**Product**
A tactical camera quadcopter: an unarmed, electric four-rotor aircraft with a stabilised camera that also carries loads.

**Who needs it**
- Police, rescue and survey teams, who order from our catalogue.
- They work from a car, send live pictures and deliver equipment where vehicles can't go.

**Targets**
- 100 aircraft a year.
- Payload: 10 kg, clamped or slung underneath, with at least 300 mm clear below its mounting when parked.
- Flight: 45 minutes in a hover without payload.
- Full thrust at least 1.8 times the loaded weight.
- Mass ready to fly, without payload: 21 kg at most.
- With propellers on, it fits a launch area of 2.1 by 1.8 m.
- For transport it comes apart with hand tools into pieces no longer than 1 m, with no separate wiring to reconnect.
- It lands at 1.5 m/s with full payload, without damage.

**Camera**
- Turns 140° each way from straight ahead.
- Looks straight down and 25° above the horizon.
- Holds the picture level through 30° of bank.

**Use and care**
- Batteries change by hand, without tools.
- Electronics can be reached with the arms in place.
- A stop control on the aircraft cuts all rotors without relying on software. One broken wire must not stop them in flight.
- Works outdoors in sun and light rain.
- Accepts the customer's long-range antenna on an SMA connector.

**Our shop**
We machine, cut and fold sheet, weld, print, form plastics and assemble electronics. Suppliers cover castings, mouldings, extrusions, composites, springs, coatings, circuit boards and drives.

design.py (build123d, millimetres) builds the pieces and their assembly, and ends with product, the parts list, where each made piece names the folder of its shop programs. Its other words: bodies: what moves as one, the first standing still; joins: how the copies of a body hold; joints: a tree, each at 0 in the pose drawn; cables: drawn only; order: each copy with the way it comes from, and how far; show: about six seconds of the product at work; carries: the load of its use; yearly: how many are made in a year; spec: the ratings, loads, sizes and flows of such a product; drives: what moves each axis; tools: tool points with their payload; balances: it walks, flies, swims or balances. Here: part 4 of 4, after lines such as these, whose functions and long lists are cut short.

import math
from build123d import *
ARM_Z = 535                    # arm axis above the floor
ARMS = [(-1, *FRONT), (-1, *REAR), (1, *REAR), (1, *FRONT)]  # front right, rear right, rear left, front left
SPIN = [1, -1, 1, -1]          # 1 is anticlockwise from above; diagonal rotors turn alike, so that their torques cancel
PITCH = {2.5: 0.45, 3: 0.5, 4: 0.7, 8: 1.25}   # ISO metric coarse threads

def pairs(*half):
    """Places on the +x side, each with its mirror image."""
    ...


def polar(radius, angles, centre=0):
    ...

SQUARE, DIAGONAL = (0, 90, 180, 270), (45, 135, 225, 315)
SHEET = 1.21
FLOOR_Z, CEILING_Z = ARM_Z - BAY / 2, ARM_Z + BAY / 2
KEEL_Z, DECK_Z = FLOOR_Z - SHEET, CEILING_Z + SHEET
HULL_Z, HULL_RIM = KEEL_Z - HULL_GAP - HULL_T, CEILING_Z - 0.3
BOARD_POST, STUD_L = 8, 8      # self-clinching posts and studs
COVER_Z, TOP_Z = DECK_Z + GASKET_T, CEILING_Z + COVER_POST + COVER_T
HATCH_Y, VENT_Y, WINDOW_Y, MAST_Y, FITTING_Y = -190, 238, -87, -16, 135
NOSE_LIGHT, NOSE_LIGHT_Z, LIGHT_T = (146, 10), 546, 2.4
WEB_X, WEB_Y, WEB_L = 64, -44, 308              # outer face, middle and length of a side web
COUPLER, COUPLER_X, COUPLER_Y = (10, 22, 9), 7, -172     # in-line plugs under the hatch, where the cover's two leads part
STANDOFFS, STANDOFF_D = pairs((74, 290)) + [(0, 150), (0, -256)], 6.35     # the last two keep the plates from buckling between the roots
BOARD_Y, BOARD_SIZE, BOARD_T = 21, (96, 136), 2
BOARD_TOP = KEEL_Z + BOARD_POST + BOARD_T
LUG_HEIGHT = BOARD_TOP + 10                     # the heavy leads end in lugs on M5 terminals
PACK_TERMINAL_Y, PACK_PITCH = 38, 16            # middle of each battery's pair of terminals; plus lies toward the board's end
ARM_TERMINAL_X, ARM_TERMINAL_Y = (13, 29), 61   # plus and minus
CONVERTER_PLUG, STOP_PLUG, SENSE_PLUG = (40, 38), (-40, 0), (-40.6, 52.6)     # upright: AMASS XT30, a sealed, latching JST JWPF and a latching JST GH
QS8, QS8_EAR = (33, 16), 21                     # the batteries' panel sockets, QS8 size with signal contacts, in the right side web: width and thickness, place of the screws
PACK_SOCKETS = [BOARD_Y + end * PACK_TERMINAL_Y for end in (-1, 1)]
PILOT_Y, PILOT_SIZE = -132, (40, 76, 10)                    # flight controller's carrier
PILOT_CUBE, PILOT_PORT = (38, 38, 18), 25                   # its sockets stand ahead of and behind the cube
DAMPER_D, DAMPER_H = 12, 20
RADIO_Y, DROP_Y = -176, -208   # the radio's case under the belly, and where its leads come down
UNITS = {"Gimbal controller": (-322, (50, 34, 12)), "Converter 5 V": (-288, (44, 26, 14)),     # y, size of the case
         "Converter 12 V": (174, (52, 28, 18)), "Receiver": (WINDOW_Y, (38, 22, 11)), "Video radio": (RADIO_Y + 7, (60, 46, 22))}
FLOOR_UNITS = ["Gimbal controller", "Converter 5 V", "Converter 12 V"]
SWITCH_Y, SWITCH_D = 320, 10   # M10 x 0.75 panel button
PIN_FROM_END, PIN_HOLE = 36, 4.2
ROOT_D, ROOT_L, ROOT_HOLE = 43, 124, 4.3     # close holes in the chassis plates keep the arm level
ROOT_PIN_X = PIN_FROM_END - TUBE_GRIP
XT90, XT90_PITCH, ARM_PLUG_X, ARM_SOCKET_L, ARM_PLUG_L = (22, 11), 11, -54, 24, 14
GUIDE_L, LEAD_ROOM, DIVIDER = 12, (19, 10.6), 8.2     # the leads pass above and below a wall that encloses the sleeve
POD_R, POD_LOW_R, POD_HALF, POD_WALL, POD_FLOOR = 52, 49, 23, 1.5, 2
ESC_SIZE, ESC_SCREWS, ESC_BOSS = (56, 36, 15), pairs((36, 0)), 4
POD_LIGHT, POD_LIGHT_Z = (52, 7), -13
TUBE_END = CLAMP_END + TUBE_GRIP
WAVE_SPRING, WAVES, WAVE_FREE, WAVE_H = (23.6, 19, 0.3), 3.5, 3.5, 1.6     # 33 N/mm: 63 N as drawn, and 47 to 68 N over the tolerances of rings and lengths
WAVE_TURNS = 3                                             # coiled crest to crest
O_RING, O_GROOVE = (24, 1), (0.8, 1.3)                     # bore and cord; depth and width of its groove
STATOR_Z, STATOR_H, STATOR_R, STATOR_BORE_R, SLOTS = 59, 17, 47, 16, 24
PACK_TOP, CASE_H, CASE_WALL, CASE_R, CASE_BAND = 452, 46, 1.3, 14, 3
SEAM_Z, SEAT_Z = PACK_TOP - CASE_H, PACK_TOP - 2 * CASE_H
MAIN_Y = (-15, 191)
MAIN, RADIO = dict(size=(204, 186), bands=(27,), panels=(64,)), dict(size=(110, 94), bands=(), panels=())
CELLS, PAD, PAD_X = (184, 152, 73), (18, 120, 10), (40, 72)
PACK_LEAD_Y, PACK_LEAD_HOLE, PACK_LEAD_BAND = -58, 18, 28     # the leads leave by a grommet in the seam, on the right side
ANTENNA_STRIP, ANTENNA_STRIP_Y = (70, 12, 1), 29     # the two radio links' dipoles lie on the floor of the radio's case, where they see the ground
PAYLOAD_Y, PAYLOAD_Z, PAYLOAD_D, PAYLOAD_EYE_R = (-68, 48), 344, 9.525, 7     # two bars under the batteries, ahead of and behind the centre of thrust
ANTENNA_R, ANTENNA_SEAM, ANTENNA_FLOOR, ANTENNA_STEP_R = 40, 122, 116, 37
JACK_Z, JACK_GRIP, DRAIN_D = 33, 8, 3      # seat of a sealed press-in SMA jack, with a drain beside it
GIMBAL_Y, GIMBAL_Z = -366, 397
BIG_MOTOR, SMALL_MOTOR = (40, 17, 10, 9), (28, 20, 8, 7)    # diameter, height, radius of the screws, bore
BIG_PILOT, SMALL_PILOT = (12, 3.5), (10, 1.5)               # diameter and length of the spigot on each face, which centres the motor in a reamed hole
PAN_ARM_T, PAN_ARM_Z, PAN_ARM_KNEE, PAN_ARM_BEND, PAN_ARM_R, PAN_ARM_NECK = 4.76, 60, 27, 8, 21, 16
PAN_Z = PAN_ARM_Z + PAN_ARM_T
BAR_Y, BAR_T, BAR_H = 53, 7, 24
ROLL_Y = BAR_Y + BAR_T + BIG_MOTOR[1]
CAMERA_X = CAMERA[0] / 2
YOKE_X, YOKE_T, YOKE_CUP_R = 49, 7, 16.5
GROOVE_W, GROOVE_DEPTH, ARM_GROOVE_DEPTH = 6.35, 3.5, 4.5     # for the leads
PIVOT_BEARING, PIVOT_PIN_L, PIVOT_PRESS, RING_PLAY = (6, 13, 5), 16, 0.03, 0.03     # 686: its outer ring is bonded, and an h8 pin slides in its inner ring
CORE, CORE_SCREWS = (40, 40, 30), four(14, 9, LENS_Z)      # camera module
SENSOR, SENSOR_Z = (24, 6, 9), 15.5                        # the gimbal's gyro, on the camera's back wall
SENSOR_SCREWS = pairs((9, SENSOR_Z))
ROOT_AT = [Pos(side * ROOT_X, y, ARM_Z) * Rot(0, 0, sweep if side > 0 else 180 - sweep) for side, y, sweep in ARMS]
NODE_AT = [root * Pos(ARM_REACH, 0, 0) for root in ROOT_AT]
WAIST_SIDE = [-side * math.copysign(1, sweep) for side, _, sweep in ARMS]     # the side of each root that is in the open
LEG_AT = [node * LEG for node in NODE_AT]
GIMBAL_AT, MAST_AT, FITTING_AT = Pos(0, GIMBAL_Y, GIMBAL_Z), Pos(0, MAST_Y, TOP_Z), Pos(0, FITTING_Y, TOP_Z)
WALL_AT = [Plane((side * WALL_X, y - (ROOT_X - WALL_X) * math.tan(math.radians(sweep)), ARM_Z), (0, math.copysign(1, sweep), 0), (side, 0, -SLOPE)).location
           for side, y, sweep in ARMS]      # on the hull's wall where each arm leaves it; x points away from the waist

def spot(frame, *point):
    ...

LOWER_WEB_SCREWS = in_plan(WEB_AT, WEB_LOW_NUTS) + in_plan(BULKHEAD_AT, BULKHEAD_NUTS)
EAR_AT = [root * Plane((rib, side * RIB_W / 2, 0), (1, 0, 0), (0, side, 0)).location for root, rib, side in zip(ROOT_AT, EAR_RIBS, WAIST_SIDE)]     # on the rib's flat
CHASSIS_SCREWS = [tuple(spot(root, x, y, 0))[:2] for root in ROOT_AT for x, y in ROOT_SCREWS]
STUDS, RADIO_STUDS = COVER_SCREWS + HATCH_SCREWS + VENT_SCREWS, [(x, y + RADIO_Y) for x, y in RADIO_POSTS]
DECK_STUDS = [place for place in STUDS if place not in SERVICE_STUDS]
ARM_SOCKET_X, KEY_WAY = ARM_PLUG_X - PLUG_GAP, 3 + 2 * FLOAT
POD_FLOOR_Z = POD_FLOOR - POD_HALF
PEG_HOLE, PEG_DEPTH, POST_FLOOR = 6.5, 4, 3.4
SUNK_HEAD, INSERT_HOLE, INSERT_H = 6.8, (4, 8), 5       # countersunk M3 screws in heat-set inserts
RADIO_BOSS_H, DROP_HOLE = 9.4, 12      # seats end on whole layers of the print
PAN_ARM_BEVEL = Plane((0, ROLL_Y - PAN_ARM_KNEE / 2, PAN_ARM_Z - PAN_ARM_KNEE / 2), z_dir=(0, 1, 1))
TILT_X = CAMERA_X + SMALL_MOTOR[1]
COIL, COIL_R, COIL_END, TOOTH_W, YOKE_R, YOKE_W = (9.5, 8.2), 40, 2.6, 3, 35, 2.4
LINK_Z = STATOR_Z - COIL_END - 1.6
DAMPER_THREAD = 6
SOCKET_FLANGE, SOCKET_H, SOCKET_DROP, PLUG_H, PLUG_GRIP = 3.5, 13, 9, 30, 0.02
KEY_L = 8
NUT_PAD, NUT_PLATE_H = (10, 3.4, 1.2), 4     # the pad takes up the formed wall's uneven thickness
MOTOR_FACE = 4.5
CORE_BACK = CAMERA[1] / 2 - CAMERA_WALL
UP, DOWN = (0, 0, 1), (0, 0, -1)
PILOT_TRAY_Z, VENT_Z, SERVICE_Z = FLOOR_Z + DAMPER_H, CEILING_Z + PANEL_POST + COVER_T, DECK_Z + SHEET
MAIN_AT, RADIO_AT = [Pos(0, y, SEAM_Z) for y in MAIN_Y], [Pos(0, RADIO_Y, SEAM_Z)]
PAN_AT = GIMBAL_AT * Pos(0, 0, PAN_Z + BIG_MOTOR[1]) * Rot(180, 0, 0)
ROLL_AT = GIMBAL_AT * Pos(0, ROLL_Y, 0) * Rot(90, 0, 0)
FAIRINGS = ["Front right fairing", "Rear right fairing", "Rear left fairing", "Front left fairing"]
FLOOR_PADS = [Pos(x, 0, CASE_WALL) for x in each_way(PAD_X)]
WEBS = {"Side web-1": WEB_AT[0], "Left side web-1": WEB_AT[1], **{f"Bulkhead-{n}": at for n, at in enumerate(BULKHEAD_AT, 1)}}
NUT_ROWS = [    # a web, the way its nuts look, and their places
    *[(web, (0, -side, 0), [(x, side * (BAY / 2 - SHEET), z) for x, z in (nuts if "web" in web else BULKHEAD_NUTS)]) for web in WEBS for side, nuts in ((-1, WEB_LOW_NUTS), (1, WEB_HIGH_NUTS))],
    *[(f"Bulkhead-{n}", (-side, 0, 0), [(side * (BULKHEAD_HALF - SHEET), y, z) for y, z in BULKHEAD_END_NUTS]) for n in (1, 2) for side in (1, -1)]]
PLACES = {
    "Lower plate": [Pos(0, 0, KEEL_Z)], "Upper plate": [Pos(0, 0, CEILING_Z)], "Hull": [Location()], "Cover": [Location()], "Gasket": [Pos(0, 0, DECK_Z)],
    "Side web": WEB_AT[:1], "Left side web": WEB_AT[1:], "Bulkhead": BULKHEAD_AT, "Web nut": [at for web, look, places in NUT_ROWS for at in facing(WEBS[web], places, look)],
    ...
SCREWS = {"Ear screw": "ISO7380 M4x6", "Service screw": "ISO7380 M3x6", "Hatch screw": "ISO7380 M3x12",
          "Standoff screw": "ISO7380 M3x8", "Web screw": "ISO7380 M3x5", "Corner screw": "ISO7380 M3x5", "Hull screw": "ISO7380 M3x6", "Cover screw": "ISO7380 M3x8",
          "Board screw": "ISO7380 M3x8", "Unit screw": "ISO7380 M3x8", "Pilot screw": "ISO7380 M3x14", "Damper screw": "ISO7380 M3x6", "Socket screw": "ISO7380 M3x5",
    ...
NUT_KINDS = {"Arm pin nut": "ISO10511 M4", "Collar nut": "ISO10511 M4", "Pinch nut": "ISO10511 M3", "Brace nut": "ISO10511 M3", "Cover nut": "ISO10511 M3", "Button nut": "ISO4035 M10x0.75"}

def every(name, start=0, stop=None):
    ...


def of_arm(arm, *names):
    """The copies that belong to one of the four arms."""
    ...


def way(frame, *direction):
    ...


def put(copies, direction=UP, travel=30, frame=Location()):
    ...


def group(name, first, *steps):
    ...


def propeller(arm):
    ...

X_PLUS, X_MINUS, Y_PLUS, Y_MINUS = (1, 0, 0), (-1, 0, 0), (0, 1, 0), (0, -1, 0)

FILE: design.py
def arm_steps(arm):
    """One arm with its motor and leg, built on the bench."""
    n, node, leg = arm + 1, NODE_AT[arm], LEG_AT[arm]
    mine = lambda *names: of_arm(arm, *names)
    outer, inner = mine("Bearing outer ring"), mine("Bearing inner ring")
    return [
        group(f"bell {n}", f"Motor bell-{n}", put(mine("Magnet ring"), DOWN), put(mine("Motor shaft"), UP, 80), put(mine("Bell spacer"), DOWN, 70)),
        # The press bears on the inner rings only: the upper one is held from below while the shaft goes in, and its spacer follows
        group(f"motor {n}", f"Motor base-{n}", put([outer[1], inner[1]], DOWN, 62), put(mine("Creep ring"), DOWN, 12), put(mine("Stator core", "Stator winding"), UP, 35),
              put(f"@bell {n}", UP, 60), put(mine("Inner spacer"), DOWN, 56), put([outer[0], inner[0]], DOWN, 15),
              put(mine("Shaft washer"), DOWN, 10), put(mine("Shaft screw"), DOWN, 20), put(mine("Preload spring"), DOWN, 15), put(mine("Motor plate"), DOWN, 15), put(mine("Motor screw"), DOWN, 15)),
        group(f"shin {n}", f"Leg tube-{n}", put(mine("Leg sleeve"), X_PLUS, 40, leg), put(mine("Leg ferrule"), DOWN, 25, leg), put(mine("Shin tube"), DOWN, 45, leg), put(mine("Foot"), DOWN, 30, leg)),
        group(f"inner end {n}", f"Tube insert-{n}", put(mine("Plug holder"), X_MINUS, 50, node), put(f"Pin sleeve-{n}", Y_PLUS, 40, node), put(mine("Arm plug"), X_MINUS, 30, node)),
        group(f"outer end {n}", f"Tube insert-{n + 4}", put(mine("Lead guide"), X_MINUS, 25, node), put(f"Pin sleeve-{n + 4}", Y_PLUS, 40, node)),
        # The two bolts stand in the tube's holes while the ends' glue sets
        group(f"tube {n}", f"Arm tube-{n}", put(mine("Lead spacer")[0], X_MINUS, 175, node), put(mine("Lead spacer")[1], X_PLUS, 175, node),
              put(f"@inner end {n}", X_MINUS, 55, node), put(f"@outer end {n}", X_PLUS, 55, node)),
        group(f"carrier {n}", f"Socket carrier-{n}", put(mine("Arm socket"), X_PLUS, 45, node)),
        group(f"root {n}", f"Root socket-{n}", put(f"@carrier {n}", X_MINUS, 90, node), put(mine("Carrier screw")[0], Y_PLUS, 12, node), put(mine("Carrier screw")[1], Y_MINUS, 12, node)),
        group(f"arm {n}", f"Motor pod-{n}", put(mine("Leg collar"), DOWN), put(mine("Leg screw"), UP, 50), put(mine("Speed controller"), UP, 50), put(mine("Controller screw"), UP, 50),
              put(mine("Pod light"), Y_PLUS if ARMS[arm][0] < 0 else Y_MINUS, 20, node), put(mine("Arm clamp"), X_MINUS, 15, node), put(mine("Clamp screw"), X_MINUS, 70, node),
              put(mine("Leg socket"), DOWN, 35, leg), put(f"@shin {n}", DOWN, 70, leg), put(mine("Brace lug"), X_MINUS, 15, leg), put(mine("Leg pin"), X_PLUS, 55, leg),
              put(mine("Brace plate")[0], Y_PLUS, 40, node), put(mine("Brace plate")[1], Y_MINUS, 40, node), put(mine("Brace bolt"), Y_MINUS, 40, node), put(mine("Brace nut"), Y_PLUS, 30, node),
              put(f"@tube {n}", X_MINUS, 65, node), put(mine("Arm pin"), Y_MINUS, 65, node), put(mine("Arm pin nut"), Y_PLUS, 15, node),
              put(mine("Pinch screw"), Y_MINUS, 40, node), put(mine("Pinch nut"), Y_PLUS, 30, node), put(f"@motor {n}", UP, 15), put(mine("Plate screw"), DOWN, 55))]


def fit_arm(arm):
    n, root = arm + 1, ROOT_AT[arm]
    return [put(f"{FAIRINGS[arm]}-1", X_PLUS, 85, root), put(of_arm(arm, "Fairing screw"), UP, 12, WALL_AT[arm]), put(f"Root collar-{n}", X_PLUS, 35, root), put(f"@arm {n}", X_PLUS, 65, root),
            put(of_arm(arm, "Collar bolt"), (0, WAIST_SIDE[arm], 0), 65, root), put(of_arm(arm, "Collar nut"), (0, -WAIST_SIDE[arm], 0), 8, root)]


loose_nuts = iter(every("Web nut"))
WEB_NUTS = [(web, look, [next(loose_nuts) for _ in places]) for web, look, places in NUT_ROWS]
PADS = len(PLACES["Cell pad"]) // len(MAIN_AT)
TUB_PADS, LID_PADS = [[every("Cell pad", PADS * n, PADS * (n + 1))[part] for n in range(len(MAIN_AT))] for part in (slice(0, -len(FLOOR_PADS)), slice(-len(FLOOR_PADS), None))]


def web_steps(web):
    sockets = [put(every("Pack socket"), X_PLUS, 15), put(every("Socket screw"), X_MINUS, 10)] if web == "Side web-1" else []
    return group(web.lower(), web, *[put(nuts, look, 4, WEBS[web]) for owner, look, nuts in WEB_NUTS if owner == web], *sockets)


def battery_steps(n):
    return [group(f"lid {n}", f"Main lid-{n}", put(LID_PADS[n - 1], DOWN, 50)),
            group(f"battery {n}", f"Main tub-{n}", put(every("Case insert", 4 * n - 4, 4 * n), UP, 10), put(TUB_PADS[n - 1], UP, 50), put(f"Pack grommet-{n}", UP, 15),
                  put(f"Main cells-{n}", UP, 45), put(f"@lid {n}", UP, 45), put(every("Case screw", 4 * n - 4, 4 * n), UP, 60))]


ORDER = [
    group("hull", "Hull-1", put("Safety button-1", DOWN, 25), put("Button nut-1", UP, 25), put("Nose light-1", Y_MINUS, 20),
          *[put(of_arm(arm, name), DOWN, 10, wall) for arm, wall in enumerate(WALL_AT) for name in ("Fairing pad", "Fairing nut")]),
    *[web_steps(web) for web in WEBS],
    group("cradle", "Battery rail-1", put(every("Payload bar"), X_MINUS, 15), put("Battery rail-2", X_MINUS, 15), put(every("Payload screw", 0, 2), X_PLUS, 20),
          put(every("Payload screw", 2), X_MINUS, 20), put(every("Cross brace"), Y_PLUS, 15), put(every("Cross screw"), Y_PLUS, 12), put(every("Pack peg"), UP, 12)),
    group("radio", "Radio lid-1", put(every("Case insert", 8), DOWN, 10), put("Video radio-1", DOWN, 45), put(every("Unit screw", -2), DOWN, 45)),
    group("antennas", "Radio tub-1", put(every("Link antenna"), UP, 50)),
    group("camera", "Camera case-1", put(["Tilt stator-1", "Tilt rotor-1"], X_PLUS, 15), put(every("Camera screw", 0, 4), X_MINUS, 60), put(["Camera module-1", "Camera sensor-1"], X_MINUS, 55),
          put(every("Camera screw", 4), Y_PLUS, 12), put("Lens ring-1", Y_MINUS, 12), put("Lens glass-1", Y_MINUS, 12), put("Camera lid-1", X_MINUS, 15),
          put(every("Lid screw"), X_MINUS, 15), put("Pivot pin-1", X_MINUS, 20)),
    group("pivot", "Pivot arm-1", put(["Pivot outer ring-1", "Pivot inner ring-1"], X_PLUS, 12)),
    group("gimbal", "Yoke bar-1", put(["Gimbal stator-2", "Gimbal rotor-2"], Y_PLUS, 15), put(every("Gimbal screw", 8, 12), Y_MINUS, 15), put("Tilt arm-1", X_PLUS, 25),
          put(every("Yoke screw", 0, 2), X_PLUS, 18), put("@camera", X_MINUS, 25), put(every("Gimbal screw", 12), X_PLUS, 15), put("@pivot", X_MINUS, 15), put(every("Yoke screw", 2), X_MINUS, 18)),
    group("pan", "Pan arm-1", put("Lead bush-1", (0, 0.7071, 0.7071), 10),
          put(["Gimbal stator-1", "Gimbal rotor-1"], UP, 15), put(every("Gimbal screw", 0, 4), DOWN, 15), put("Pan housing-1", UP, 25), put("Damper plate-1", UP, 10),
          put("Plate bush-1", UP, 10), put(every("Pan screw"), UP, 18), put(every("Damper"), UP, 10), put(every("Damper screw", 8, 12), DOWN, 12), put("@gimbal", Y_MINUS, 100), put(every("Gimbal screw", 4, 8), Y_PLUS, 15)),
    group("pilot", "Pilot tray-1", put(every("Pilot nut"), DOWN, 10), put("Flight controller-1", UP, 10), put(every("Pilot screw"), UP, 20)),
    group("deck", "Upper plate-1", put(every("Stud", 0, len(DECK_STUDS)), DOWN, 12), put(["Gasket-1", "Grommet-3"], UP, 12), put(every("Cover post") + every("Vent post"), UP, 12)),
    group("service lid", "Service lid-1", put(every("Stud", len(DECK_STUDS), len(STUDS)) + every("Board post", -2), DOWN, 12), put(["Lead coupler-1", "Coax coupler-1"], UP, 12),
          put(every("Lid post") + every("Hatch post"), UP, 12), put("Receiver-1", UP, 30), put(every("Unit screw", -4, -2), UP, 30)),
    group("mast", "Mast foot-1", put("Mast tube-1", UP, 30), put("Mast sleeve-1", UP, 20), put("Mast tube-2", UP, 20), put("Antenna dish-1", UP, 25),
          put("Satellite receiver-1", UP, 15), put("Antenna cap-1", UP, 15)),
    group("cover", "Cover-1", put("Radio window-1", UP, 10), put(every("Lead seal"), UP, 10), put("Mast plate-1", DOWN, 30), put("@mast", UP, 10), put(every("Mast screw"), UP, 15), put("Fitting seat-1", UP, 10),
          put("Antenna fitting-1", UP, 10), put("Antenna jack-1", UP, 35), put(every("Fitting screw"), UP, 20), put(every("Cover nut"), DOWN, 30)),
    *battery_steps(1), *battery_steps(2),
    *[step for arm in range(4) for step in arm_steps(arm)],
    # The chassis, with all that lies in it; it is only screwed together, and opens from above
    {"put": ["Lower plate-1"]}, put(every("Board post", 0, -2), DOWN, 12), put(every("Hull nut") + every("Grommet", 0, 2) + every("Stud", len(STUDS)), UP, 10),
    put(every("Standoff") + every("Pilot damper"), UP, 15), put(every("Standoff screw", 0, len(STANDOFFS)) + every("Damper screw", 4, 8), DOWN, 12),
    put("@pilot", UP, 15), put(every("Damper screw", 12), UP, 35),
    put(["Power board-1", *[f"{name}-1" for name in FLOOR_UNITS]], UP, 15), put(every("Board screw") + every("Unit screw", 0, -4), UP, 25),
    *[put(f"@{web.lower()}", UP, 60) for web in WEBS], put(every("Web screw", 0, len(LOWER_WEB_SCREWS)), DOWN, 10),
    put(every("Corner screw", 0, 4), X_MINUS, 10), put(every("Corner screw", 4), X_PLUS, 10),
    *[put(f"@root {arm + 1}", UP, 60) for arm in range(4)], put(every("Root screw", 0, len(CHASSIS_SCREWS)), DOWN, 15),
    *[put(of_arm(arm, "Ear screw"), UP, 10, EAR_AT[arm]) for arm in range(4)],
    put("@deck", UP, 15), put(every("Root screw", len(CHASSIS_SCREWS)) + every("Web screw", len(LOWER_WEB_SCREWS)) + every("Standoff screw", len(STANDOFFS)), UP, 35),
    # The hull goes on from below, and then what hangs under it
    put("@hull", DOWN, 70), put(every("Hull screw"), DOWN, 12), put("@pan", DOWN, 15), put(every("Damper screw", 0, 4), UP, 60),
    put(every("Radio post"), DOWN, 12), put("@radio", DOWN, 15), put(every("Radio screw"), DOWN, 50), put("@antennas", DOWN, 15), put(every("Case screw", 8), DOWN, 60),
    put("@cradle", DOWN, 15), put(every("Rail screw"), UP, 65),
    *[step for arm in range(4) for step in fit_arm(arm)],
    # Every lead in the box is plugged in before the lid shuts it; the cover's two leads are plugged in through the hatch
    put("@service lid", UP, 15), put(every("Service screw"), UP, 35),
    put("@cover", UP, 35), put(["Vent membrane-1", "Hatch seal-1"], UP, 15), put(every("Seal stop"), UP, 10), put(["Hatch-1", "Vent panel-1"], UP, 15), put(every("Cover screw") + every("Hatch screw"), UP, 15),
    *[{"put": [f"@battery {n}"], "path": [[0, 0, PEG_DEPTH], [-MAIN["size"][0], 0, 0]]} for n in (1, 2)], {"put": every("Strap"), "in_place": "threaded"}, put(every("Pack plug"), X_MINUS, 15),
    put(every("Hub cup"), UP, 15), put(every("Hub core"), UP, 50), put(every("Propeller CCW") + every("Propeller CW"), UP, 25), put(every("Hub lid"), UP, 10),
    put(every("Hub cap"), UP, 10), put(every("Hub screw"), UP, 70),
]


def joined(kind, first, second):
    return [[a, b, kind] for a, b in zip(first, second)]


JOINS = [
    *[[post, "Lower plate-1", "press"] for post in every("Board post", 0, -2) + every("Hull nut") + every("Stud", len(STUDS))],
    *[[post, "Upper plate-1", "press"] for post in every("Stud", 0, len(DECK_STUDS))],
    *[[post, "Service lid-1", "press"] for post in every("Board post", -2) + every("Stud", len(DECK_STUDS), len(STUDS))], *[[nut, "Pilot tray-1", "press"] for nut in every("Pilot nut")],
    *[[nut, web, "press"] for web, _, nuts in WEB_NUTS for nut in nuts],
    ["Gasket-1", "Upper plate-1", "glue"], ["Radio window-1", "Cover-1", "glue"], ["Mast plate-1", "Cover-1", "glue"], ["Nose light-1", "Hull-1", "glue"],
    ["Hatch seal-1", "Cover-1", "glue"], ["Lead coupler-1", "Service lid-1", "glue"], ["Coax coupler-1", "Service lid-1", "glue"],
    *[[pad, "Hull-1", "glue"] for pad in every("Fairing pad")], *joined("glue", every("Fairing nut"), every("Fairing pad")),
    *joined("press", every("Pack plug"), every("Pack socket")),     # they hold by their sprung contacts, and pull out by hand
    *joined("glue", every("Plug holder") + every("Lead guide"), every("Tube insert")), *joined("glue", every("Pin sleeve"), every("Tube insert")),
    *joined("glue", every("Arm socket") + every("Arm plug"), every("Socket carrier") + every("Plug holder")),
    *[[spacer, f"Arm tube-{arm + 1}", "glue"] for arm in range(4) for spacer in of_arm(arm, "Lead spacer")],
    *joined("glue", every("Tube insert"), 2 * every("Arm tube")), *joined("clamp", every("Root collar"), every("Root socket")), *joined("clamp", every("Arm clamp"), every("Arm tube")),
    *joined("glue", every("Pod light"), every("Motor pod")), *joined("glue", every("Stator core"), every("Motor base")), *joined("glue", every("Magnet ring"), every("Motor bell")),
    *joined("press", every("Motor shaft"), every("Motor bell")), *joined("glue", every("Shaft screw"), every("Motor shaft")),     # the glue is threadlocker
    *[[inner, f"Motor shaft-{arm + 1}", "press"] for arm in range(4) for inner in of_arm(arm, "Bearing inner ring")],
    *joined("glue", every("Bearing outer ring")[1::2], every("Motor base")),     # retaining compound
    *joined("glue", every("Leg socket"), every("Leg collar")), *joined("glue", every("Leg ferrule"), every("Leg tube")), *joined("glue", every("Shin tube"), every("Leg ferrule")),
    *joined("glue", every("Foot"), every("Shin tube")), *joined("glue", every("Leg sleeve"), every("Leg tube")),
    *joined("tie", every("Strap"), every("Main tub")),     # buckled round the battery and the rails
    *[[pad, half, "glue"] for halves, sets in ((every("Main tub"), TUB_PADS), (every("Main lid"), LID_PADS)) for half, pads in zip(halves, sets) for pad in pads],
    *[[strip, "Radio tub-1", "glue"] for strip in every("Link antenna")],
    *joined("press", every("Case insert"), [half for half in every("Main tub") + 2 * every("Radio lid") for _ in range(4)]),     # knurled and set with heat
    *joined("glue", ["Mast tube-1", "Mast tube-1", "Mast tube-2", "Mast tube-2", "Satellite receiver-1", "Antenna cap-1"], ["Mast foot-1", "Mast sleeve-1", "Mast sleeve-1", *3 * ["Antenna dish-1"]]),
    ["Antenna jack-1", "Antenna fitting-1", "press"], ["Lens ring-1", "Camera case-1", "glue"], ["Lens glass-1", "Lens ring-1", "glue"], ["Lead bush-1", "Pan arm-1", "glue"],
    ["Pivot pin-1", "Camera lid-1", "press"], ["Pivot outer ring-1", "Pivot arm-1", "glue"], ["Plate bush-1", "Pan housing-1", "glue"],
]

BLACK, CARBON, BRIGHT = "black anodised", "#2a2b2e plastic", "aluminium"
AL, HARD_AL = "aluminium 6061-T6", "aluminium 7075-T6"
MADE = {
    (HARD_AL, BLACK): ["Lower plate", "Upper plate", "Service lid", "Pilot tray", "Cross brace", "Damper plate", "Brace plate", "Mast plate", "Motor pod", "Root socket", "Payload bar"],
    (AL, BLACK): ["Side web", "Left side web", "Standoff", "Cover post", "Lid post", "Hatch post", "Vent post", "Radio post", "Root collar", "Arm clamp", "Motor plate", "Motor base", "Motor bell", "Hub cup", "Hub core", "Hub lid",
                  "Leg collar", "Leg socket", "Brace lug", "Leg ferrule", "Battery rail", "Pan housing", "Yoke bar", "Tilt arm", "Pivot arm", "Camera case", "Camera lid", "Lens ring"],
    (AL, BRIGHT): ["Tube insert", "Leg sleeve", "Pin sleeve", "Inner spacer", "Bell spacer", "Hub cap", "Antenna fitting"],
    (HARD_AL, BRIGHT): ["Shaft washer"], ("aluminium 5052-H32", BLACK): ["Bulkhead", "Pan arm"],
    ("stainless steel 420", "steel"): ["Motor shaft"],
    # The paint on PC-ABS and ABS blocks UV, and is free of metal so that radio passes
    ("PC-ABS", "#2a2b2e paint"): ["Hull", "Cover", "Hatch", "Vent panel"], ("PC-ABS", "#4a4b4e paint"): ["Radio window"],
    ("ASA", "#1e1f21 plastic"): [*FAIRINGS, "Plug holder", "Socket carrier", "Lead guide", "Radio lid", "Radio tub", "Mast foot", "Mast sleeve", "Antenna dish", "Antenna cap", "Fitting seat"],
    ("ABS V0", "#1e1f21 paint"): ["Main lid", "Main tub"],
    ("rubber CR", "black rubber"): ["Foot"], ("foam", "black foam"): ["Gasket", "Hatch seal", "Cell pad", "Lead spacer"], ("FR4", "green"): ["Power board"],
}


def female(d, start, end):
    return {"male": False, "d": d, "pitch": PITCH[d], "from": list(start), "to": list(end)}


def bought(name, finish, material, grams, **more):
    return {"bought": name, "finish": finish, "material": material, "grams": grams, **more}


def gimbal_motor(name, size, grams):
    holes, depth = polar(size[2], DIAGONAL), MOTOR_FACE - 0.3
    return [bought(name, BLACK, AL, g, threads=[female(2.5, (x, y, z), (x, y, z + sign * depth)) for x, y in holes]) for g, z, sign in zip(grams, (0, size[1]), (1, -1))]


STATOR = "wound stator 94 x 17 on its spider, 24 slots, 145 rpm/V, 44 V, 40 A for good, 75 A peak"
# Every screw that has no nylon-insert nut has a locking patch, and the posts sit on their studs with threadlocker.
# Self-clinching parts are of the hardened stainless kind, which 7075 needs. The parts are named by their plain standards
BOUGHT = {
    **{name: {"bought": kind, "finish": "black zinc steel"} for name, kind in {**SCREWS, **NUT_KINDS}.items()},
    "Board post": {"bought": f"STANDOFF M3x{BOARD_POST}"}, "Stud": {"bought": f"STUD M3x{STUD_L}"}, "Hull nut": {"bought": "CLINCH M3"}, "Pilot nut": {"bought": "CLINCH M3"},
    "Web nut": {"bought": "CLINCH M3"}, "Case insert": {"bought": f"INSERT M3x{INSERT_H}"}, "Pivot pin": {"bought": f"ISO2338 {PIVOT_BEARING[0]}x{PIVOT_PIN_L}"},
    "Carrier screw": {"bought": f"ISO4026 M3x{KEY_L}"}, "Creep ring": {"bought": f"ORING {O_RING[0]}x{O_RING[1]}"},
    "Bearing outer ring": {"bought": "BEARING 6901"}, "Bearing inner ring": {"bought": "BEARING 6901"}, "Pivot outer ring": {"bought": "BEARING 686"}, "Pivot inner ring": {"bought": "BEARING 686"},
    "Arm tube": bought("carbon fibre tube 40 x 37, ground outside, cut to length and drilled", CARBON, "carbon fibre", 122),
    "Leg tube": bought("carbon fibre tube 35 x 33, ground outside, cut to length and drilled", CARBON, "carbon fibre", 49),
    "Shin tube": bought("carbon fibre tube 28 x 26, cut to length", CARBON, "carbon fibre", 14), "Mast tube": bought("carbon fibre tube 12 x 10, cut to length", CARBON, "carbon fibre", 2.5),
    "Propeller CCW": bought("carbon propeller 28 x 9.2 inch, anticlockwise", "#3a3b3e plastic", "carbon fibre", 88),
    "Propeller CW": bought("carbon propeller 28 x 9.2 inch, clockwise", "#3a3b3e plastic", "carbon fibre", 88),
    "Stator core": bought(STATOR, "blackened steel", "electrical steel M270-35A", 219), "Stator winding": bought(STATOR, "copper", "copper", 134),
    "Magnet ring": bought("rotor ring of a frameless outrunner motor, 28 magnets N48SH, 101 x 17", "steel", "steel", 114),
    "Speed controller": bought("potted brushless speed controller 12S 80 A, which reports its current over CAN and stops braking at 54 V, with a 12 V light output", BLACK, AL, 70),
    "Pod light": bought("LED light strip in a diffuser, white, 12 V 1 W", "white plastic", "PC", 2), "Nose light": bought("LED light strip in a diffuser, white, 12 V 2 W", "white plastic", "PC", 5),
    "Flight controller": bought("flight controller with inertial sensors and barometer, 5 V 3 W", "orange paint", AL, 75),
    "Gimbal controller": bought("three-axis gimbal controller 12 V 5 A with gyro input and camera, radio and light outputs", BLACK, "ABS", 24), "Converter 5 V": bought("DC converter, 12 to 60 V in, 5 V 5 A out", BRIGHT, AL, 28),
    "Converter 12 V": bought("DC converter, 18 to 60 V in, 12 V 6 A out", BRIGHT, AL, 45), "Video radio": bought("video and telemetry radio 12 V 8 W with two antenna ports", BLACK, AL, 85),
    "Receiver": bought("control receiver 5 V 0.5 W with a chip antenna and a port for a second one", "black plastic", "ABS", 12), "Satellite receiver": bought("satellite receiver with patch antenna and compass, 5 V 0.5 W", "green", "FR4", 30),
    "Link antenna": bought("self-adhesive strip dipole 70 x 12 with a coaxial lead", "black plastic", "FR4", 2),
    "Vent membrane": bought("ePTFE vent membrane, watertight to 1 m, die-cut", "black fabric", "PTFE", 1),
    "Antenna jack": bought("sealed SMA bulkhead jack with a knurled press-in shank", "brass", "brass", 5),
    "Safety button": bought("latching stop button M10 with a mushroom head and two break contacts, sealed, 60 V 1 A", "red plastic", "PA6", 7, threads=[{"male": True, "d": SWITCH_D, "pitch": 0.75, "from": [0, 0, 0], "to": [0, 0, 9]}]),
    "Damper": bought("silicone bobbin mount 12 x 20 with two M3 inserts", "black rubber", "silicone", 3.5,
                     threads=[female(3, (0, 0, z), (0, 0, z + sign * DAMPER_THREAD)) for z, sign in ((0, 1), (DAMPER_H, -1))]),
    "Pilot damper": bought("silicone gel bobbin mount 12 x 20 with two M3 end caps, 0.95 N/mm, for 20 to 50 g", "white rubber", "silicone", 2.5,
                           threads=[female(3, (0, 0, z), (0, 0, z + sign * DAMPER_THREAD)) for z, sign in ((0, 1), (DAMPER_H, -1))]),
    "Lead coupler": bought("latching six-way in-line plug and socket in a self-adhesive clip", "black plastic", "PA6", 2),
    "Coax coupler": bought("MCX in-line plug and jack in a self-adhesive clip", "black plastic", "PA6", 3),
    "Seal stop": bought("nylon spacer 5 x 3.2 x 2", "black plastic", "PA6", 0.03), "Lead seal": bought("sealing grommet for a 9 mm hole and a 2.5 mm lead", "black rubber", "rubber EPDM", 0.4),
    "Fairing pad": bought("double-sided acrylic foam pad 10 x 1.2", "black foam", "foam", 0.1),
    "Fairing nut": bought("bond-on nut plate M3", "steel", "stainless steel 304", 0.8, threads=[female(3, (0, 0, 0), (0, 0, NUT_PLATE_H))]),
    "Preload spring": bought(f"crest-to-crest wave spring 23.6 x 19 x 0.3, {WAVE_TURNS} turns of {WAVES} waves, {WAVE_FREE} free, 33 N/mm", "steel", "spring steel", 1, flexible=True),
    "Grommet": bought("rubber grommet for a 16 mm hole", "black rubber", "rubber", 0.5),
    "Pack grommet": bought("rubber grommet for an 18 mm hole", "black rubber", "rubber", 0.8),
    "Lead bush": bought("nylon shoulder bush for a 9 mm hole", "black plastic", "PA6", 0.1), "Plate bush": bought("nylon shoulder bush for a 12 mm hole", "black plastic", "PA6", 0.1),
    "Pack socket": bought("QS8-size panel socket with four signal contacts and brass nuts, 150 A", "black plastic", "PA6", 20, threads=[female(3, (x, y, 0), (x, y, SOCKET_FLANGE)) for x, y in pairs((QS8_EAR, 0))]),
    "Pack plug": bought("QS8-size anti-spark plug with four signal contacts, 150 A", "black plastic", "PA6", 20),
    "Arm socket": bought("XT90 (2+2) socket, 45 A for good, 90 A peak", "yellow plastic", "PA6", 7), "Arm plug": bought("XT90 (2+2) plug, 45 A for good, 90 A peak", "yellow plastic", "PA6", 7),
    "Main cells": bought("semi-solid lithium-ion battery 12S 44.4 V 21 Ah 8C between glass-fibre plates, with 150 A fuse, thermistors and a protection board that balances the cells "
                         "and reports their voltages, temperature and current on isolated CAN", "silver plastic", "lithium-ion cells", 2885),
    "Strap": bought("webbing strap 45 mm with cam buckle", "#3c3d40 fabric", "fabric", 32),
    **dict(zip(("Gimbal stator", "Gimbal rotor"), gimbal_motor("gimbal motor 40 x 17, hollow shaft, with bearings, encoder and stop pin, 12 V 0.15 N m", BIG_MOTOR, (32, 24)))),
    **dict(zip(("Tilt stator", "Tilt rotor"), gimbal_motor("gimbal motor 28 x 20, hollow shaft, with bearings, encoder and stop pin, 12 V 0.08 N m", SMALL_MOTOR, (20, 16)))),
    "Camera module": bought("day and night zoom camera module 12 V 4 W", "black plastic", "ABS", 95,
                            threads=[female(2.5, (x, CORE_BACK, z), (x, CORE_BACK - 4, z)) for x, z in CORE_SCREWS]),
    "Camera sensor": bought("gimbal gyro and accelerometer unit 5 V 0.1 W", "black plastic", "ABS", 3, threads=[female(2.5, (x, CORE_BACK, z), (x, CORE_BACK - SENSOR[1], z)) for x, z in SENSOR_SCREWS]),
    "Lens glass": bought("coated glass window 37 x 2", "clear", "glass", 5),
}

ROTORS = ["front right rotor", "rear right rotor", "rear left rotor", "front left rotor"]
BODIES = {
    "frame": ["Lower plate-1"],
    **{rotor: [propeller(arm), *of_arm(arm, "Motor bell", "Magnet ring", "Motor shaft", "Bearing inner ring", "Inner spacer", "Bell spacer", "Shaft washer", "Shaft screw",
                                       "Hub cup", "Hub core", "Hub lid", "Hub cap", "Hub screw")] for arm, rotor in enumerate(ROTORS)},
    "pan arm": ["Pan arm-1", "Gimbal rotor-1", "Gimbal stator-2", *every("Lead bush"), *every("Gimbal screw", 0, 8)],
    "yoke": ["Yoke bar-1", "Gimbal rotor-2", "Tilt arm-1", "Pivot arm-1", "Tilt stator-1", "Pivot outer ring-1", *every("Gimbal screw", 8), *every("Yoke screw")],
    "camera": ["Camera case-1", "Camera lid-1", "Camera module-1", "Camera sensor-1", "Lens ring-1", "Lens glass-1", "Tilt rotor-1", "Pivot pin-1", "Pivot inner ring-1", *every("Camera screw"), *every("Lid screw")],
}
GIMBAL_CENTRE = [0, GIMBAL_Y, GIMBAL_Z]


def lead(d, finish, *points):
    """A cable along straight runs, with bends of a little over three diameters. A name among the points is the body that carries those after it."""
    body, route = "frame", []
    for point in points:
        if isinstance(point, str):
            body = point
        else:
            route.append((body, Vector(point)))
    runs = [(b - a).normalized() for (_, a), (_, b) in zip(route, route[1:])]
    through = [(*route[0], runs[0])]
    for (body, corner), before, after in zip(route[1:], runs, runs[1:]):
        reach = 3.2 * d * math.tan(math.radians(before.get_angle(after)) / 2)
        through += [(body, corner - before * reach, before), (body, corner + after * reach, after)][:2 if reach > 0.01 else 1]
    through.append((*route[-1], runs[-1]))
    return {"d": d, "finish": finish, "through": [[body, [round(v, 2) for v in at], [round(v, 4) for v in along]] for body, at, along in through]}


RED, DARK = "red rubber", "black rubber"
PACK_WIRE, ARM_WIRE, PHASE_WIRE, FEED, SIGNAL, THIN = 6, 4, 3.3, 3.6, 2.5, 1.4     # outside diameters
UPRIGHT_PLUG_Z, UNIT_Z, LUG_REACH = BOARD_TOP + 7, KEEL_Z + BOARD_POST + 7, 6
PILOT_Z, ARM_WAY = PILOT_TRAY_Z + SHEET + PILOT_SIZE[2] / 2, 8.5
LOW_LANE, LANE, HIGH_LANE, ATTIC = ARM_Z + 6, ARM_Z + 11, CEILING_Z - 6, DECK_Z + 12     # heights of the long runs; the first two pass the bulkheads' windows
ESC_Z = POD_FLOOR_Z + 12
PORT_Z, COUPLER_Z, ROOF_LANE = PILOT_TRAY_Z + SHEET + PILOT_SIZE[2] - 2, SERVICE_Z + COUPLER[2] / 2 + 0.5, ATTIC + 4
COUPLER_FRONT, COUPLER_REAR = COUPLER_Y - COUPLER[1] / 2, COUPLER_Y + COUPLER[1] / 2


def unit_end(name, end):
    """The y of a unit's front (-1) or rear (1) face."""
    y, size = (PILOT_Y, PILOT_SIZE) if name == "Flight controller" else UNITS[name]
    return y + end * size[1] / 2


def into_root(arm, x, y, z):
    """Where a fore-and-aft run at x meets the line that runs into an arm at its y and z."""
    start, along = spot(ROOT_AT[arm], 0, y, z), Vector(way(ROOT_AT[arm], *X_PLUS))
    return start + along * ((x - start.X) / along.X)


def arm_leads(arm):
    """From the board and the flight controller to the socket in the root, and from the arm's plug through its guides to the pod."""
    side, end, root, node = ARMS[arm][0], math.copysign(1, ARMS[arm][1]), ROOT_AT[arm], NODE_AT[arm]
    lug, away, leads = BOARD_Y + end * (ARM_TERMINAL_Y + LUG_REACH), -WAIST_SIDE[arm], []
    socket, plug, low = ARM_SOCKET_X - ARM_SOCKET_L, ARM_PLUG_X + ARM_PLUG_L, LUG_HEIGHT - ARM_Z
    guide_z, first, last = (DIVIDER + LEAD_ROOM[0]) / 4, ROOT_PIN_X - GUIDE_L / 2, TUBE_END - PIN_FROM_END + GUIDE_L
    for x, lane, y, pole, finish in zip(ARM_TERMINAL_X, (38, 44), (5 * away, 0), (1, -1), (RED, DARK)):
        run, z = side * (lane if end < 0 else x), pole * XT90_PITCH / 2       # the front pairs pass outside the flight controller's tray
        bypass = [(side * x, lug - 6, LUG_HEIGHT), (run, lug - 6 - lane + x, LUG_HEIGHT)] if end < 0 else []
        leads.append(lead(ARM_WIRE, finish, (side * x, lug, LUG_HEIGHT), *bypass, into_root(arm, run, y, low), spot(root, 16 - ROOT_L, y, low), spot(root, socket - 8, 0, z), spot(root, socket, 0, z)))
        leads.append(lead(ARM_WIRE, finish, spot(root, plug, 0, z), spot(root, plug + 2, 0, z), spot(root, first - 2, 0, pole * guide_z), spot(node, last, 0, pole * guide_z),
                          spot(node, TUBE_END + 15, pole * ARM_WIRE * 0.6, -ARM_WAY), spot(node, -ESC_SIZE[0] / 2, pole * ARM_WIRE * 0.6, -ARM_WAY)))
    x, y = side * 15, -3.5 * away
    leads.append(lead(SIGNAL, DARK, (x, unit_end("Flight controller", end), ARM_Z), into_root(arm, x, y, 0), spot(root, socket, y, 0)))
    leads.append(lead(SIGNAL, DARK, spot(root, plug, y, guide_z), spot(node, -18, y, guide_z), spot(node, -18, y, POD_FLOOR_Z + ESC_SIZE[2])))
    leads.append(lead(SIGNAL, DARK, spot(node, 0, -side * ESC_SIZE[1] / 2, POD_LIGHT_Z), spot(node, 0, -side * POD_LOW_R, POD_LIGHT_Z)))
    for y in (-3.6, 0, 3.6):
        leads.append(lead(PHASE_WIRE, RED, spot(node, ESC_SIZE[0] / 2, y, ESC_Z), spot(node, COIL_R, y, ESC_Z), spot(node, COIL_R, y, LINK_Z)))
    return leads

def pack_leads(n, end):
    """From a battery's cells up its right side to the plug, in a loop that gives when the plug is pulled, and from the socket to the board."""
    start, wall, leads = MAIN_Y[n] + PACK_LEAD_Y, SHEET - WEB_X, []
    for pole, finish in ((1, RED), (-1, DARK)):
        y, z, x = PACK_SOCKETS[n] + end * pole * PACK_PITCH / 2, SEAM_Z - pole * 3.2, -132 - pole * 3.5
        leads.append(lead(PACK_WIRE, finish, (-CELLS[0] / 2, start, z), (x, start, z), (x, y, LUG_HEIGHT), (wall - SOCKET_DROP - PLUG_H, y, LUG_HEIGHT)))
        leads.append(lead(PACK_WIRE, finish, (wall + SOCKET_H, y, LUG_HEIGHT), (-LUG_REACH, y, LUG_HEIGHT)))
    # The protection board's data lead, through the plug's signal contacts to the flight controller
    y, z, x, lane, port = PACK_SOCKETS[n], LUG_HEIGHT + 4, -142, -38 + 4 * n, -12 + 2 * end
    leads.append(lead(SIGNAL, DARK, (-CELLS[0] / 2, start + end * 5.2, SEAM_Z), (x, start + end * 5.2, SEAM_Z), (x, y, z), (wall - SOCKET_DROP - PLUG_H, y, z)))
    leads.append(lead(SIGNAL, DARK, (wall + SOCKET_H, y, z), (lane, y, z), (lane, y, HIGH_LANE), (lane, -55, HIGH_LANE), (port, -85, HIGH_LANE),
                      (port, PILOT_Y + PILOT_PORT, HIGH_LANE), (port, PILOT_Y + PILOT_PORT, PORT_Z)))
    return leads


def gimbal_lead(x, last):
    """From the gimbal's controller through its hollow shafts, as far as the pan, roll or tilt motor, the camera or its sensor."""
    at = lambda *point: spot(GIMBAL_AT, *point)
    face, under, behind = unit_end("Gimbal controller", -1), PAN_ARM_Z - 3.5, ROLL_Y + PAN_ARM_T + 3.5
    if last == "pan":
        return lead(THIN, DARK, (x, face, UNIT_Z), (x, GIMBAL_Y, UNIT_Z), at(x, 0, PAN_Z + BIG_MOTOR[1] + BIG_PILOT[1]))
    route = [(x, face, UNIT_Z), (x, GIMBAL_Y, UNIT_Z), at(x, 0, PAN_Z + BIG_MOTOR[1]), "pan arm", at(x, 0, under), at(x, ROLL_Y - PAN_ARM_KNEE - 12, under),
             *[at(x, *tuple(PAN_ARM_BEVEL.offset(depth).origin)[1:]) for depth in (-6, PAN_ARM_T + 7)], at(x, behind, PAN_ARM_Z - PAN_ARM_KNEE + 7), at(x, behind, 0)]
    if last == "roll":
        return lead(THIN, DARK, *route, at(x, ROLL_Y + BIG_PILOT[1], 0))
    groove_x, groove_y, z = YOKE_X + ARM_GROOVE_DEPTH - 0.9, BAR_Y + 1.5, {"tilt": -1.6, "camera": 0, "sensor": 1.6}[last]
    route += [at(x, ROLL_Y - 3, 0), "yoke", at(0, BAR_Y + BAR_T + 3, z), at(0, groove_y, z), at(groove_x, groove_y, z)]
    if last == "tilt":
        return lead(THIN, DARK, *route, at(TILT_X + THIN / 2, SMALL_MOTOR[3], z))
    route += [at(groove_x, 0, z), "camera", at(CAMERA_X, 0, z)]
    if last == "camera":
        return lead(THIN, DARK, *route, at(CORE[0] / 2, 0, z))
    x, y = CORE[0] / 2 + 3, CORE_BACK - SENSOR[1] / 2
    return lead(THIN, DARK, *route, at(x, 0, z), at(x, 0, SENSOR_Z), at(x, y, SENSOR_Z), at(SENSOR[0] / 2, y, SENSOR_Z))


def fuselage_leads():
    pilot_front, pilot_rear = unit_end("Flight controller", -1), unit_end("Flight controller", 1)
    five, twelve, gimbal = "Converter 5 V", "Converter 12 V", "Gimbal controller"
    (stop_x, stop_y), (sense_x, sense_y) = [(x, BOARD_Y + y) for x, y in (STOP_PLUG, SENSE_PLUG)]
    port_y = PILOT_Y - PILOT_PORT
    gimbal_top, twelve_top = [KEEL_Z + BOARD_POST + UNITS[name][1][2] for name in (gimbal, twelve)]
    gimbal_y, twelve_y = [UNITS[name][0] for name in (gimbal, twelve)]
    feed_x, five_y, twelve_plug_y = CONVERTER_PLUG[0], BOARD_Y - CONVERTER_PLUG[1], BOARD_Y + CONVERTER_PLUG[1]
    return [
        lead(FEED, RED, (feed_x, five_y, UPRIGHT_PLUG_Z), (feed_x, five_y, LANE), (feed_x, -45, LANE), (28, -75, LANE), (28, -228, LANE), (18, -258, UNIT_Z), (18, unit_end(five, 1), UNIT_Z)),
        lead(FEED, RED, (feed_x, twelve_plug_y, UPRIGHT_PLUG_Z), (feed_x, twelve_plug_y, LANE), (20, 135, LANE), (20, twelve_y, LANE), (20, twelve_y, twelve_top)),
        lead(SIGNAL, RED, (10.5, unit_end(five, 1), UNIT_Z), (10.5, -250, UNIT_Z), (10.5, -220, PILOT_Z - 2), (10.5, pilot_front, PILOT_Z - 2)),
        lead(FEED, RED, (-20, twelve_y, twelve_top), (-20, twelve_y, LANE), (-26, 100, LANE), (-26, -260, LANE), (-20, gimbal_y, LANE), (-20, gimbal_y, gimbal_top)),
        lead(SIGNAL, DARK, (sense_x, sense_y, BOARD_TOP + 4), (sense_x, sense_y, LOW_LANE), (-6, 40, LOW_LANE), (-6, -60, LOW_LANE), (-6, -80, PILOT_Z), (-6, pilot_rear, PILOT_Z)),
        lead(FEED, DARK, (stop_x, stop_y, BOARD_TOP + 12), (stop_x, stop_y, LANE + 4), (0, stop_y + 15, LANE + 4), (22, 60, LOW_LANE), (22, 125, LOW_LANE), (0, 200, LOW_LANE),
             (0, SWITCH_Y, LOW_LANE), (0, SWITCH_Y, HULL_Z + 18)),
        lead(SIGNAL, DARK, (10.5, pilot_front, PILOT_Z + 2), (10.5, gimbal_y + 12, PILOT_Z + 2), (10.5, gimbal_y + 12, gimbal_top)),
        lead(SIGNAL, DARK, (14, unit_end(gimbal, -1), UNIT_Z), (14, -355, UNIT_Z), (0, -390, NOSE_LIGHT_Z), (0, -407, NOSE_LIGHT_Z)),
        # The leads to the receivers go round the front of the lid, which so comes off without them
        lead(SIGNAL, DARK, (-14, port_y, PORT_Z), (-14, port_y, LANE + 0.5), (-22, -185, LANE), (-22, DROP_Y - 2, LANE), (-3, DROP_Y - 2, LANE), (-3, DROP_Y - 2, ROOF_LANE), (-14, -140, ROOF_LANE),
             (-14, -120, ATTIC + 1), (-14, unit_end("Receiver", -1), ATTIC + 1)),
        lead(SIGNAL, DARK, (-10, port_y, PORT_Z), (-10, port_y, LANE + 0.5), (-19, -185, LANE), (-19, DROP_Y + 2, LANE), (-2, DROP_Y + 2, LANE), (-2, DROP_Y + 2, COUPLER_Z + 2),
             (-COUPLER_X, COUPLER_FRONT - 6, COUPLER_Z), (-COUPLER_X, COUPLER_FRONT, COUPLER_Z)),
        lead(SIGNAL, DARK, (-COUPLER_X, COUPLER_REAR, COUPLER_Z), (-COUPLER_X, COUPLER_REAR + 8, COUPLER_Z), (-24, -125, COUPLER_Z), (-24, -100, ROOF_LANE), (-24, -60, ROOF_LANE),
             (0, MAST_Y - 15, ROOF_LANE), (0, MAST_Y, ROOF_LANE), (0, MAST_Y, TOP_Z + ANTENNA_FLOOR)),
    ]


def radio_leads():
    """Four leads come down side by side into the radio's case."""
    gimbal_y, gimbal_top = UNITS["Gimbal controller"][0] + 12, KEEL_Z + BOARD_POST + UNITS["Gimbal controller"][1][2]
    underside = PACK_TOP - RADIO_BOSS_H - UNITS["Video radio"][1][2]
    port_z, strip_z, (serial, video, control, outer) = underside + 10, SEAT_Z + CASE_WALL + ANTENNA_STRIP[2], [2.7 * (k - 1.5) for k in range(4)]
    into_radio = lambda x: [(x, DROP_Y, port_z), (x, unit_end("Video radio", -1), port_z)]
    return [
        lead(SIGNAL, DARK, (-10.5, unit_end("Flight controller", -1), PILOT_Z), (-10.5, DROP_Y, PILOT_Z), (serial, DROP_Y, FLOOR_Z + 6), *into_radio(serial)),
        lead(SIGNAL, RED, (-7, gimbal_y, gimbal_top), (-7, gimbal_y, PILOT_Z + 2), (-7, -245, PILOT_Z + 2), (video, -225, PILOT_Z + 2), (video, DROP_Y, PILOT_Z + 2), *into_radio(video)),
        lead(SIGNAL, DARK, (control, unit_end("Receiver", -1), ATTIC + 1), (control, DROP_Y, ATTIC + 1), (control, DROP_Y, strip_z)),
        lead(SIGNAL, DARK, (0, FITTING_Y, TOP_Z + JACK_Z - 10), (0, FITTING_Y, ROOF_LANE), (24, 60, ROOF_LANE), (24, -100, ROOF_LANE), (24, -125, COUPLER_Z),
             (COUPLER_X, COUPLER_REAR + 8, COUPLER_Z), (COUPLER_X, COUPLER_REAR, COUPLER_Z)),
        lead(SIGNAL, DARK, (COUPLER_X, COUPLER_FRONT, COUPLER_Z), (COUPLER_X, COUPLER_FRONT - 6, COUPLER_Z), (outer, DROP_Y, COUPLER_Z + 2), *into_radio(outer)),
        lead(SIGNAL, DARK, (0, RADIO_Y + ANTENNA_STRIP_Y - 2, underside), (0, RADIO_Y + ANTENNA_STRIP_Y - 2, strip_z)),
    ]


# Rails
#   44.4 V: two batteries, 160 A for good and 285 A in bursts; a pair of 8 AWG leads each, through a 150 A fuse and a 150 A anti-spark plug in the right side of the waist,
#           to M5 terminals. On the power board each feeds the bus through an ideal diode, so neither charges the other; the speed controllers stop braking at 54 V.
#           The board's transistors switch the whole return, and it sends the voltage and the state of the stop loops to the flight controller on a three-core lead.
#           Each battery's protection board reports cell voltages, temperature and current on a four-core CAN lead through its plug, to the flight controller or the charger;
#           the flight controller arms only with both batteries reporting and both stop loops whole.
#   12 V, 6 A: from the 12 V converter (5 A fuse on the board, two-core 18 AWG) to the gimbal controller, which also feeds the video radio and the nose light.
#   5 V, 5 A: from the 5 V converter (its own 5 A fuse) to the flight controller, and on from there to both receivers.
# Drives and inputs
#   Stop button, under the tail: two break contacts, on four cores to a sealed plug on the power board. Either loop holds the main switch on through a gate driver;
#           the button latches and opens both, which cuts the rotors and all else with no software in between. With its plug out, the aircraft can't be switched on.
#   Rotor motors, 71 A peak: an 80 A controller in each pod, fed from M5 terminals by a pair of 12 AWG leads through the arm; three 14 AWG phase leads to the winding;
#           a CAN pair to the flight controller, for throttle and current. Each controller feeds its pod's light. No encoders and no brakes.
#   Gimbal motors, 1 A each, with their encoders, the camera and the gyro on it: one thin multi-core lead each from the gimbal controller, through the hollow shafts.
#   Video and 12 V from the gimbal controller to the radio; serial leads from the flight controller to both. Coax from the radio to one dipole under the belly and to the jack
#           on the cover, for an optional long-range antenna; coax from the control receiver to the other dipole.
#   Satellite receiver and compass: a six-core lead down the mast. It and the jack's coax part at in-line plugs under the hatch.
# An arm comes off with the two bolts of its collar: its plug pulls out with it.
# Leads are sleeved in the arms and the windows, tied to the webs and held in the yoke's grooves with silicone; sleeves, ties, lugs and small plugs are left out
CABLES = [*[cable for arm in range(4) for cable in arm_leads(arm)], *pack_leads(0, -1), *pack_leads(1, 1), *fuselage_leads(), *radio_leads(),
          gimbal_lead(4.4, "pan"), gimbal_lead(-2.4, "roll"), gimbal_lead(-0.8, "tilt"), gimbal_lead(0.8, "camera"), gimbal_lead(2.4, "sensor")]


product = {
    "name": "Tactical camera quadcopter",
    "yearly": 100,
    "pieces": {**{name: {"folder": name.lower().replace(" ", "_"), "material": material, "finish": finish} for (material, finish), names in MADE.items() for name in names}, **BOUGHT},
    "bodies": BODIES,
    "joins": JOINS,
    "joints": [*[{"name": rotor, "type": "hinge", "on": "frame", "moves": rotor, "at": list(spot(node, 0, 0, STATOR_Z)), "axis": [0, 0, spin]} for rotor, node, spin in zip(ROTORS, NODE_AT, SPIN)],
               {"name": "pan", "type": "hinge", "on": "frame", "moves": "pan arm", "at": list(PAN_AT.position), "axis": [0, 0, 1], "range": [-160, 160]},
               {"name": "roll", "type": "hinge", "on": "pan arm", "moves": "yoke", "at": list(ROLL_AT.position), "axis": [0, 1, 0], "range": [-40, 40]},
               {"name": "tilt", "type": "hinge", "on": "yoke", "moves": "camera", "at": GIMBAL_CENTRE, "axis": [-1, 0, 0], "range": [-120, 55]}],
    # 145 rpm/V is 0.066 N m an ampere: 2.65 N m at 40 A for good, 4.7 N m at 71 A, and 5,300 rpm under load on 44.4 V.
    # A propeller then lifts 145 N. Hovering takes 1.5 N m bare and 2.3 N m with the full payload, which full thrust lifts twice over.
    "drives": [*[{"joint": rotor, "by": of_arm(arm, "Stator core", "Magnet ring"), "rated": 2.65, "peak": 4.7, "speed": 31800} for arm, rotor in enumerate(ROTORS)],
               {"joint": "pan", "by": ["Gimbal stator-1", "Gimbal rotor-1"], "rated": 0.1, "peak": 0.15, "speed": 90},
               {"joint": "roll", "by": ["Gimbal stator-2", "Gimbal rotor-2"], "rated": 0.1, "peak": 0.15, "speed": 90},
               {"joint": "tilt", "by": ["Tilt stator-1", "Tilt rotor-1"], "rated": 0.05, "peak": 0.08, "speed": 90}],
    # The payload is clamped to the two bars under the batteries, or slung between them; either bar alone bears all of it
    "tools": [{"on": "Payload bar-1", "at": [0, PAYLOAD_Y[0], PAYLOAD_Z], "payload_kg": 10}],
    "carries": [{"on": every("Payload bar"), "newtons": 100}],
    "balances": True,
    "cables": CABLES,
    "order": ORDER,
    "show": [{"light": True, "seconds": 0.3},
             {"move": {**dict.fromkeys(ROTORS, 540), "pan": 80, "tilt": -30}, "seconds": 1.6, "steady": True},
             {"move": {**dict.fromkeys(ROTORS, 1440), "pan": -80, "tilt": -80, "roll": 20}, "seconds": 2, "steady": True},
             {"move": {**dict.fromkeys(ROTORS, 2160), "pan": -30, "tilt": 20, "roll": -20}, "seconds": 1.3, "steady": True},
             {"move": {**dict.fromkeys(ROTORS, 2520), "pan": 0, "tilt": 0, "roll": 0}, "seconds": 1, "steady": True}],
    # The loads are full thrust on each hub, and a landing at 1.5 m/s with the payload: 11 g, or 600 N a foot
    "spec": {"grams": 16000, "volts": 44.4, "watts": 2200, "run_hours": 0.75,
             "loads": [{"on": hub, "newtons": 145, "way": [0, 0, 1]} for hub in every("Hub cap")] + [{"on": bar, "newtons": 550, "way": [0, 0, -1]} for bar in every("Payload bar")]},
}
